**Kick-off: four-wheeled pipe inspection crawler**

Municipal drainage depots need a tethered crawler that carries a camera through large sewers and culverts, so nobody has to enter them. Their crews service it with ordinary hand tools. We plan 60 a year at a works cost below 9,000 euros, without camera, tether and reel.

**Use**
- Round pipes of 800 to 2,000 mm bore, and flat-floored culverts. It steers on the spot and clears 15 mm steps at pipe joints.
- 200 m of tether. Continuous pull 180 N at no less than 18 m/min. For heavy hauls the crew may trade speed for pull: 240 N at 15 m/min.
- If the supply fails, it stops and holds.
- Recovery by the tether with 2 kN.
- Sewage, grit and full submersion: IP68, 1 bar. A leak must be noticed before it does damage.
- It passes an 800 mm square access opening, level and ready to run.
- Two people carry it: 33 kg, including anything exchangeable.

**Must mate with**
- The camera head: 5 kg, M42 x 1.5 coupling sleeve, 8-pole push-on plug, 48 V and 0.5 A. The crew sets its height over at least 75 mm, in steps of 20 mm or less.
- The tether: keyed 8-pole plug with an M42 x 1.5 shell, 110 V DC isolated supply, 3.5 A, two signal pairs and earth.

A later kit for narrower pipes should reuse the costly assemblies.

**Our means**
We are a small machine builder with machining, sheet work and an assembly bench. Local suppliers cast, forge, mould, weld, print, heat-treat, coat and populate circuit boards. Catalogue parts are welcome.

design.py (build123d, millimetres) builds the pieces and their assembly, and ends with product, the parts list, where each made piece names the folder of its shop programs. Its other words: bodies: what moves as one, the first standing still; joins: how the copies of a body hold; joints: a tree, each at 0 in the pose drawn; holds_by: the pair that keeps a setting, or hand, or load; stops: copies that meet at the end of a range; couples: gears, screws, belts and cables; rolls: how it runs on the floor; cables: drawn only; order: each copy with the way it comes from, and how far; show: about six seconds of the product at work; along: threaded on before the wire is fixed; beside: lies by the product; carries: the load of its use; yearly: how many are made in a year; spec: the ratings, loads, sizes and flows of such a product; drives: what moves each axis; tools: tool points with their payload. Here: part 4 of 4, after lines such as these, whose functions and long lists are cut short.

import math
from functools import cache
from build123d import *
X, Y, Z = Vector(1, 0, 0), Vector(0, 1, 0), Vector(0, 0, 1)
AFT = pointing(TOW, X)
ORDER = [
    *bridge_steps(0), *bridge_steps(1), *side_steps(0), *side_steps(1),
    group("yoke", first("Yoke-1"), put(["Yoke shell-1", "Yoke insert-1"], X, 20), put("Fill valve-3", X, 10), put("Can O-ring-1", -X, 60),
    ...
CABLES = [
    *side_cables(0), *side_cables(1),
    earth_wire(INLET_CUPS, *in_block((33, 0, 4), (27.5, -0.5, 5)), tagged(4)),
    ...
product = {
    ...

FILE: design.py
    # Rails:
    #   110 V DC, 3.5 A from the reel's isolated supply at the surface, which gives 10 A into a short for 5 s and then trips: through the tether inlet, the middle jumper
    #     and a 4 A fuse to the converter in the can, at whose input an electrolytic capacitor damps the tether's inductance.
    #     The stop button on the console opens that supply's contactor: both drives are cut, and the springs put both brakes on.
    #   Earth, which the supply's insulation monitor watches: from the inlet's earth pole to a tag on the barrel and one in the block, where the jumpers' earth cores and screens join it;
    #     by these cores to a tag in each housing and one on the yoke, and from there to one in the can (green-yellow wires). Tow frame and bridge hold nothing live.
    #   48 V, 6.7 A from the converter (8 A into an overload), of which 5.8 A are drawn at most. Each side has a feed of its own, fused at 4 A on the control board, that runs back through the
    #     middle jumper and is spliced in the connector block onto its side jumper: 2.5 A for the motor, 0.15 A for brake and board. 0.5 A, fused at 1 A, go to the camera socket.
    #     All four fuses sit in clips, and none carries more than 70 % of its rating for long.
    #     Over 52 V, downhill or when the reel hauls, each driver board switches on its braking resistor (front red lead), which takes 57 W. A dead crawler is hauled on locked wheels.
    #   5 V, 0.5 A on each driver board, and 3.3 V on the control board: made there from 48 V.
    # Commands run on one RS-485 pair through all these cables. Video runs on a second pair from the camera socket, over the control board, to the tether inlet.
    # The inlet's eight poles: 110 V twice, both pairs, their common, and earth. The middle jumper has seven cores of 0.5 mm2 (110 V twice, two feeds, two returns, earth), both pairs and a screen;
    #   it keeps its inner sheath through the block's wire way. Each side jumper has feed, return, earth, the RS-485 pair and a screen.
    # Each motor hangs on the H-bridge of its driver board and each brake on a switch beside it (rear red lead), each encoder on that board's controller (grey lead).
    # A pressure sensor on each of the three boards watches the 0.3 bar of dry air in its housing or in the can for leaks; the tilt sensor is on the control board.
    "cables": CABLES,
    "order": ORDER,
    "show": [
        {"move": {"tow frame": 70, "connector": 45}, "seconds": 1},
        {"move": {"tow frame": 0, "connector": 0}, "seconds": 1},
        {"move": {"roll": 620}, "seconds": 2.5},
        {"move": {"roll": 0}, "seconds": 2},
    ],
    "carries": [{"on": ["Socket can-1"], "newtons": 50}],
    "spec": {
        "grams": 33000,
        "volts": 110, "watts": 300, "ip": 68,
        "loads": [{"on": "Connector barrel-1", "newtons": 2000, "way": AFT}, {"on": "Eye bolt-1", "newtons": 200, "way": Z}, {"joint": "left rear wheel", "newton_metres": 18},
                  {"in": "Left housing-1", "bar": 1}],
    },
}
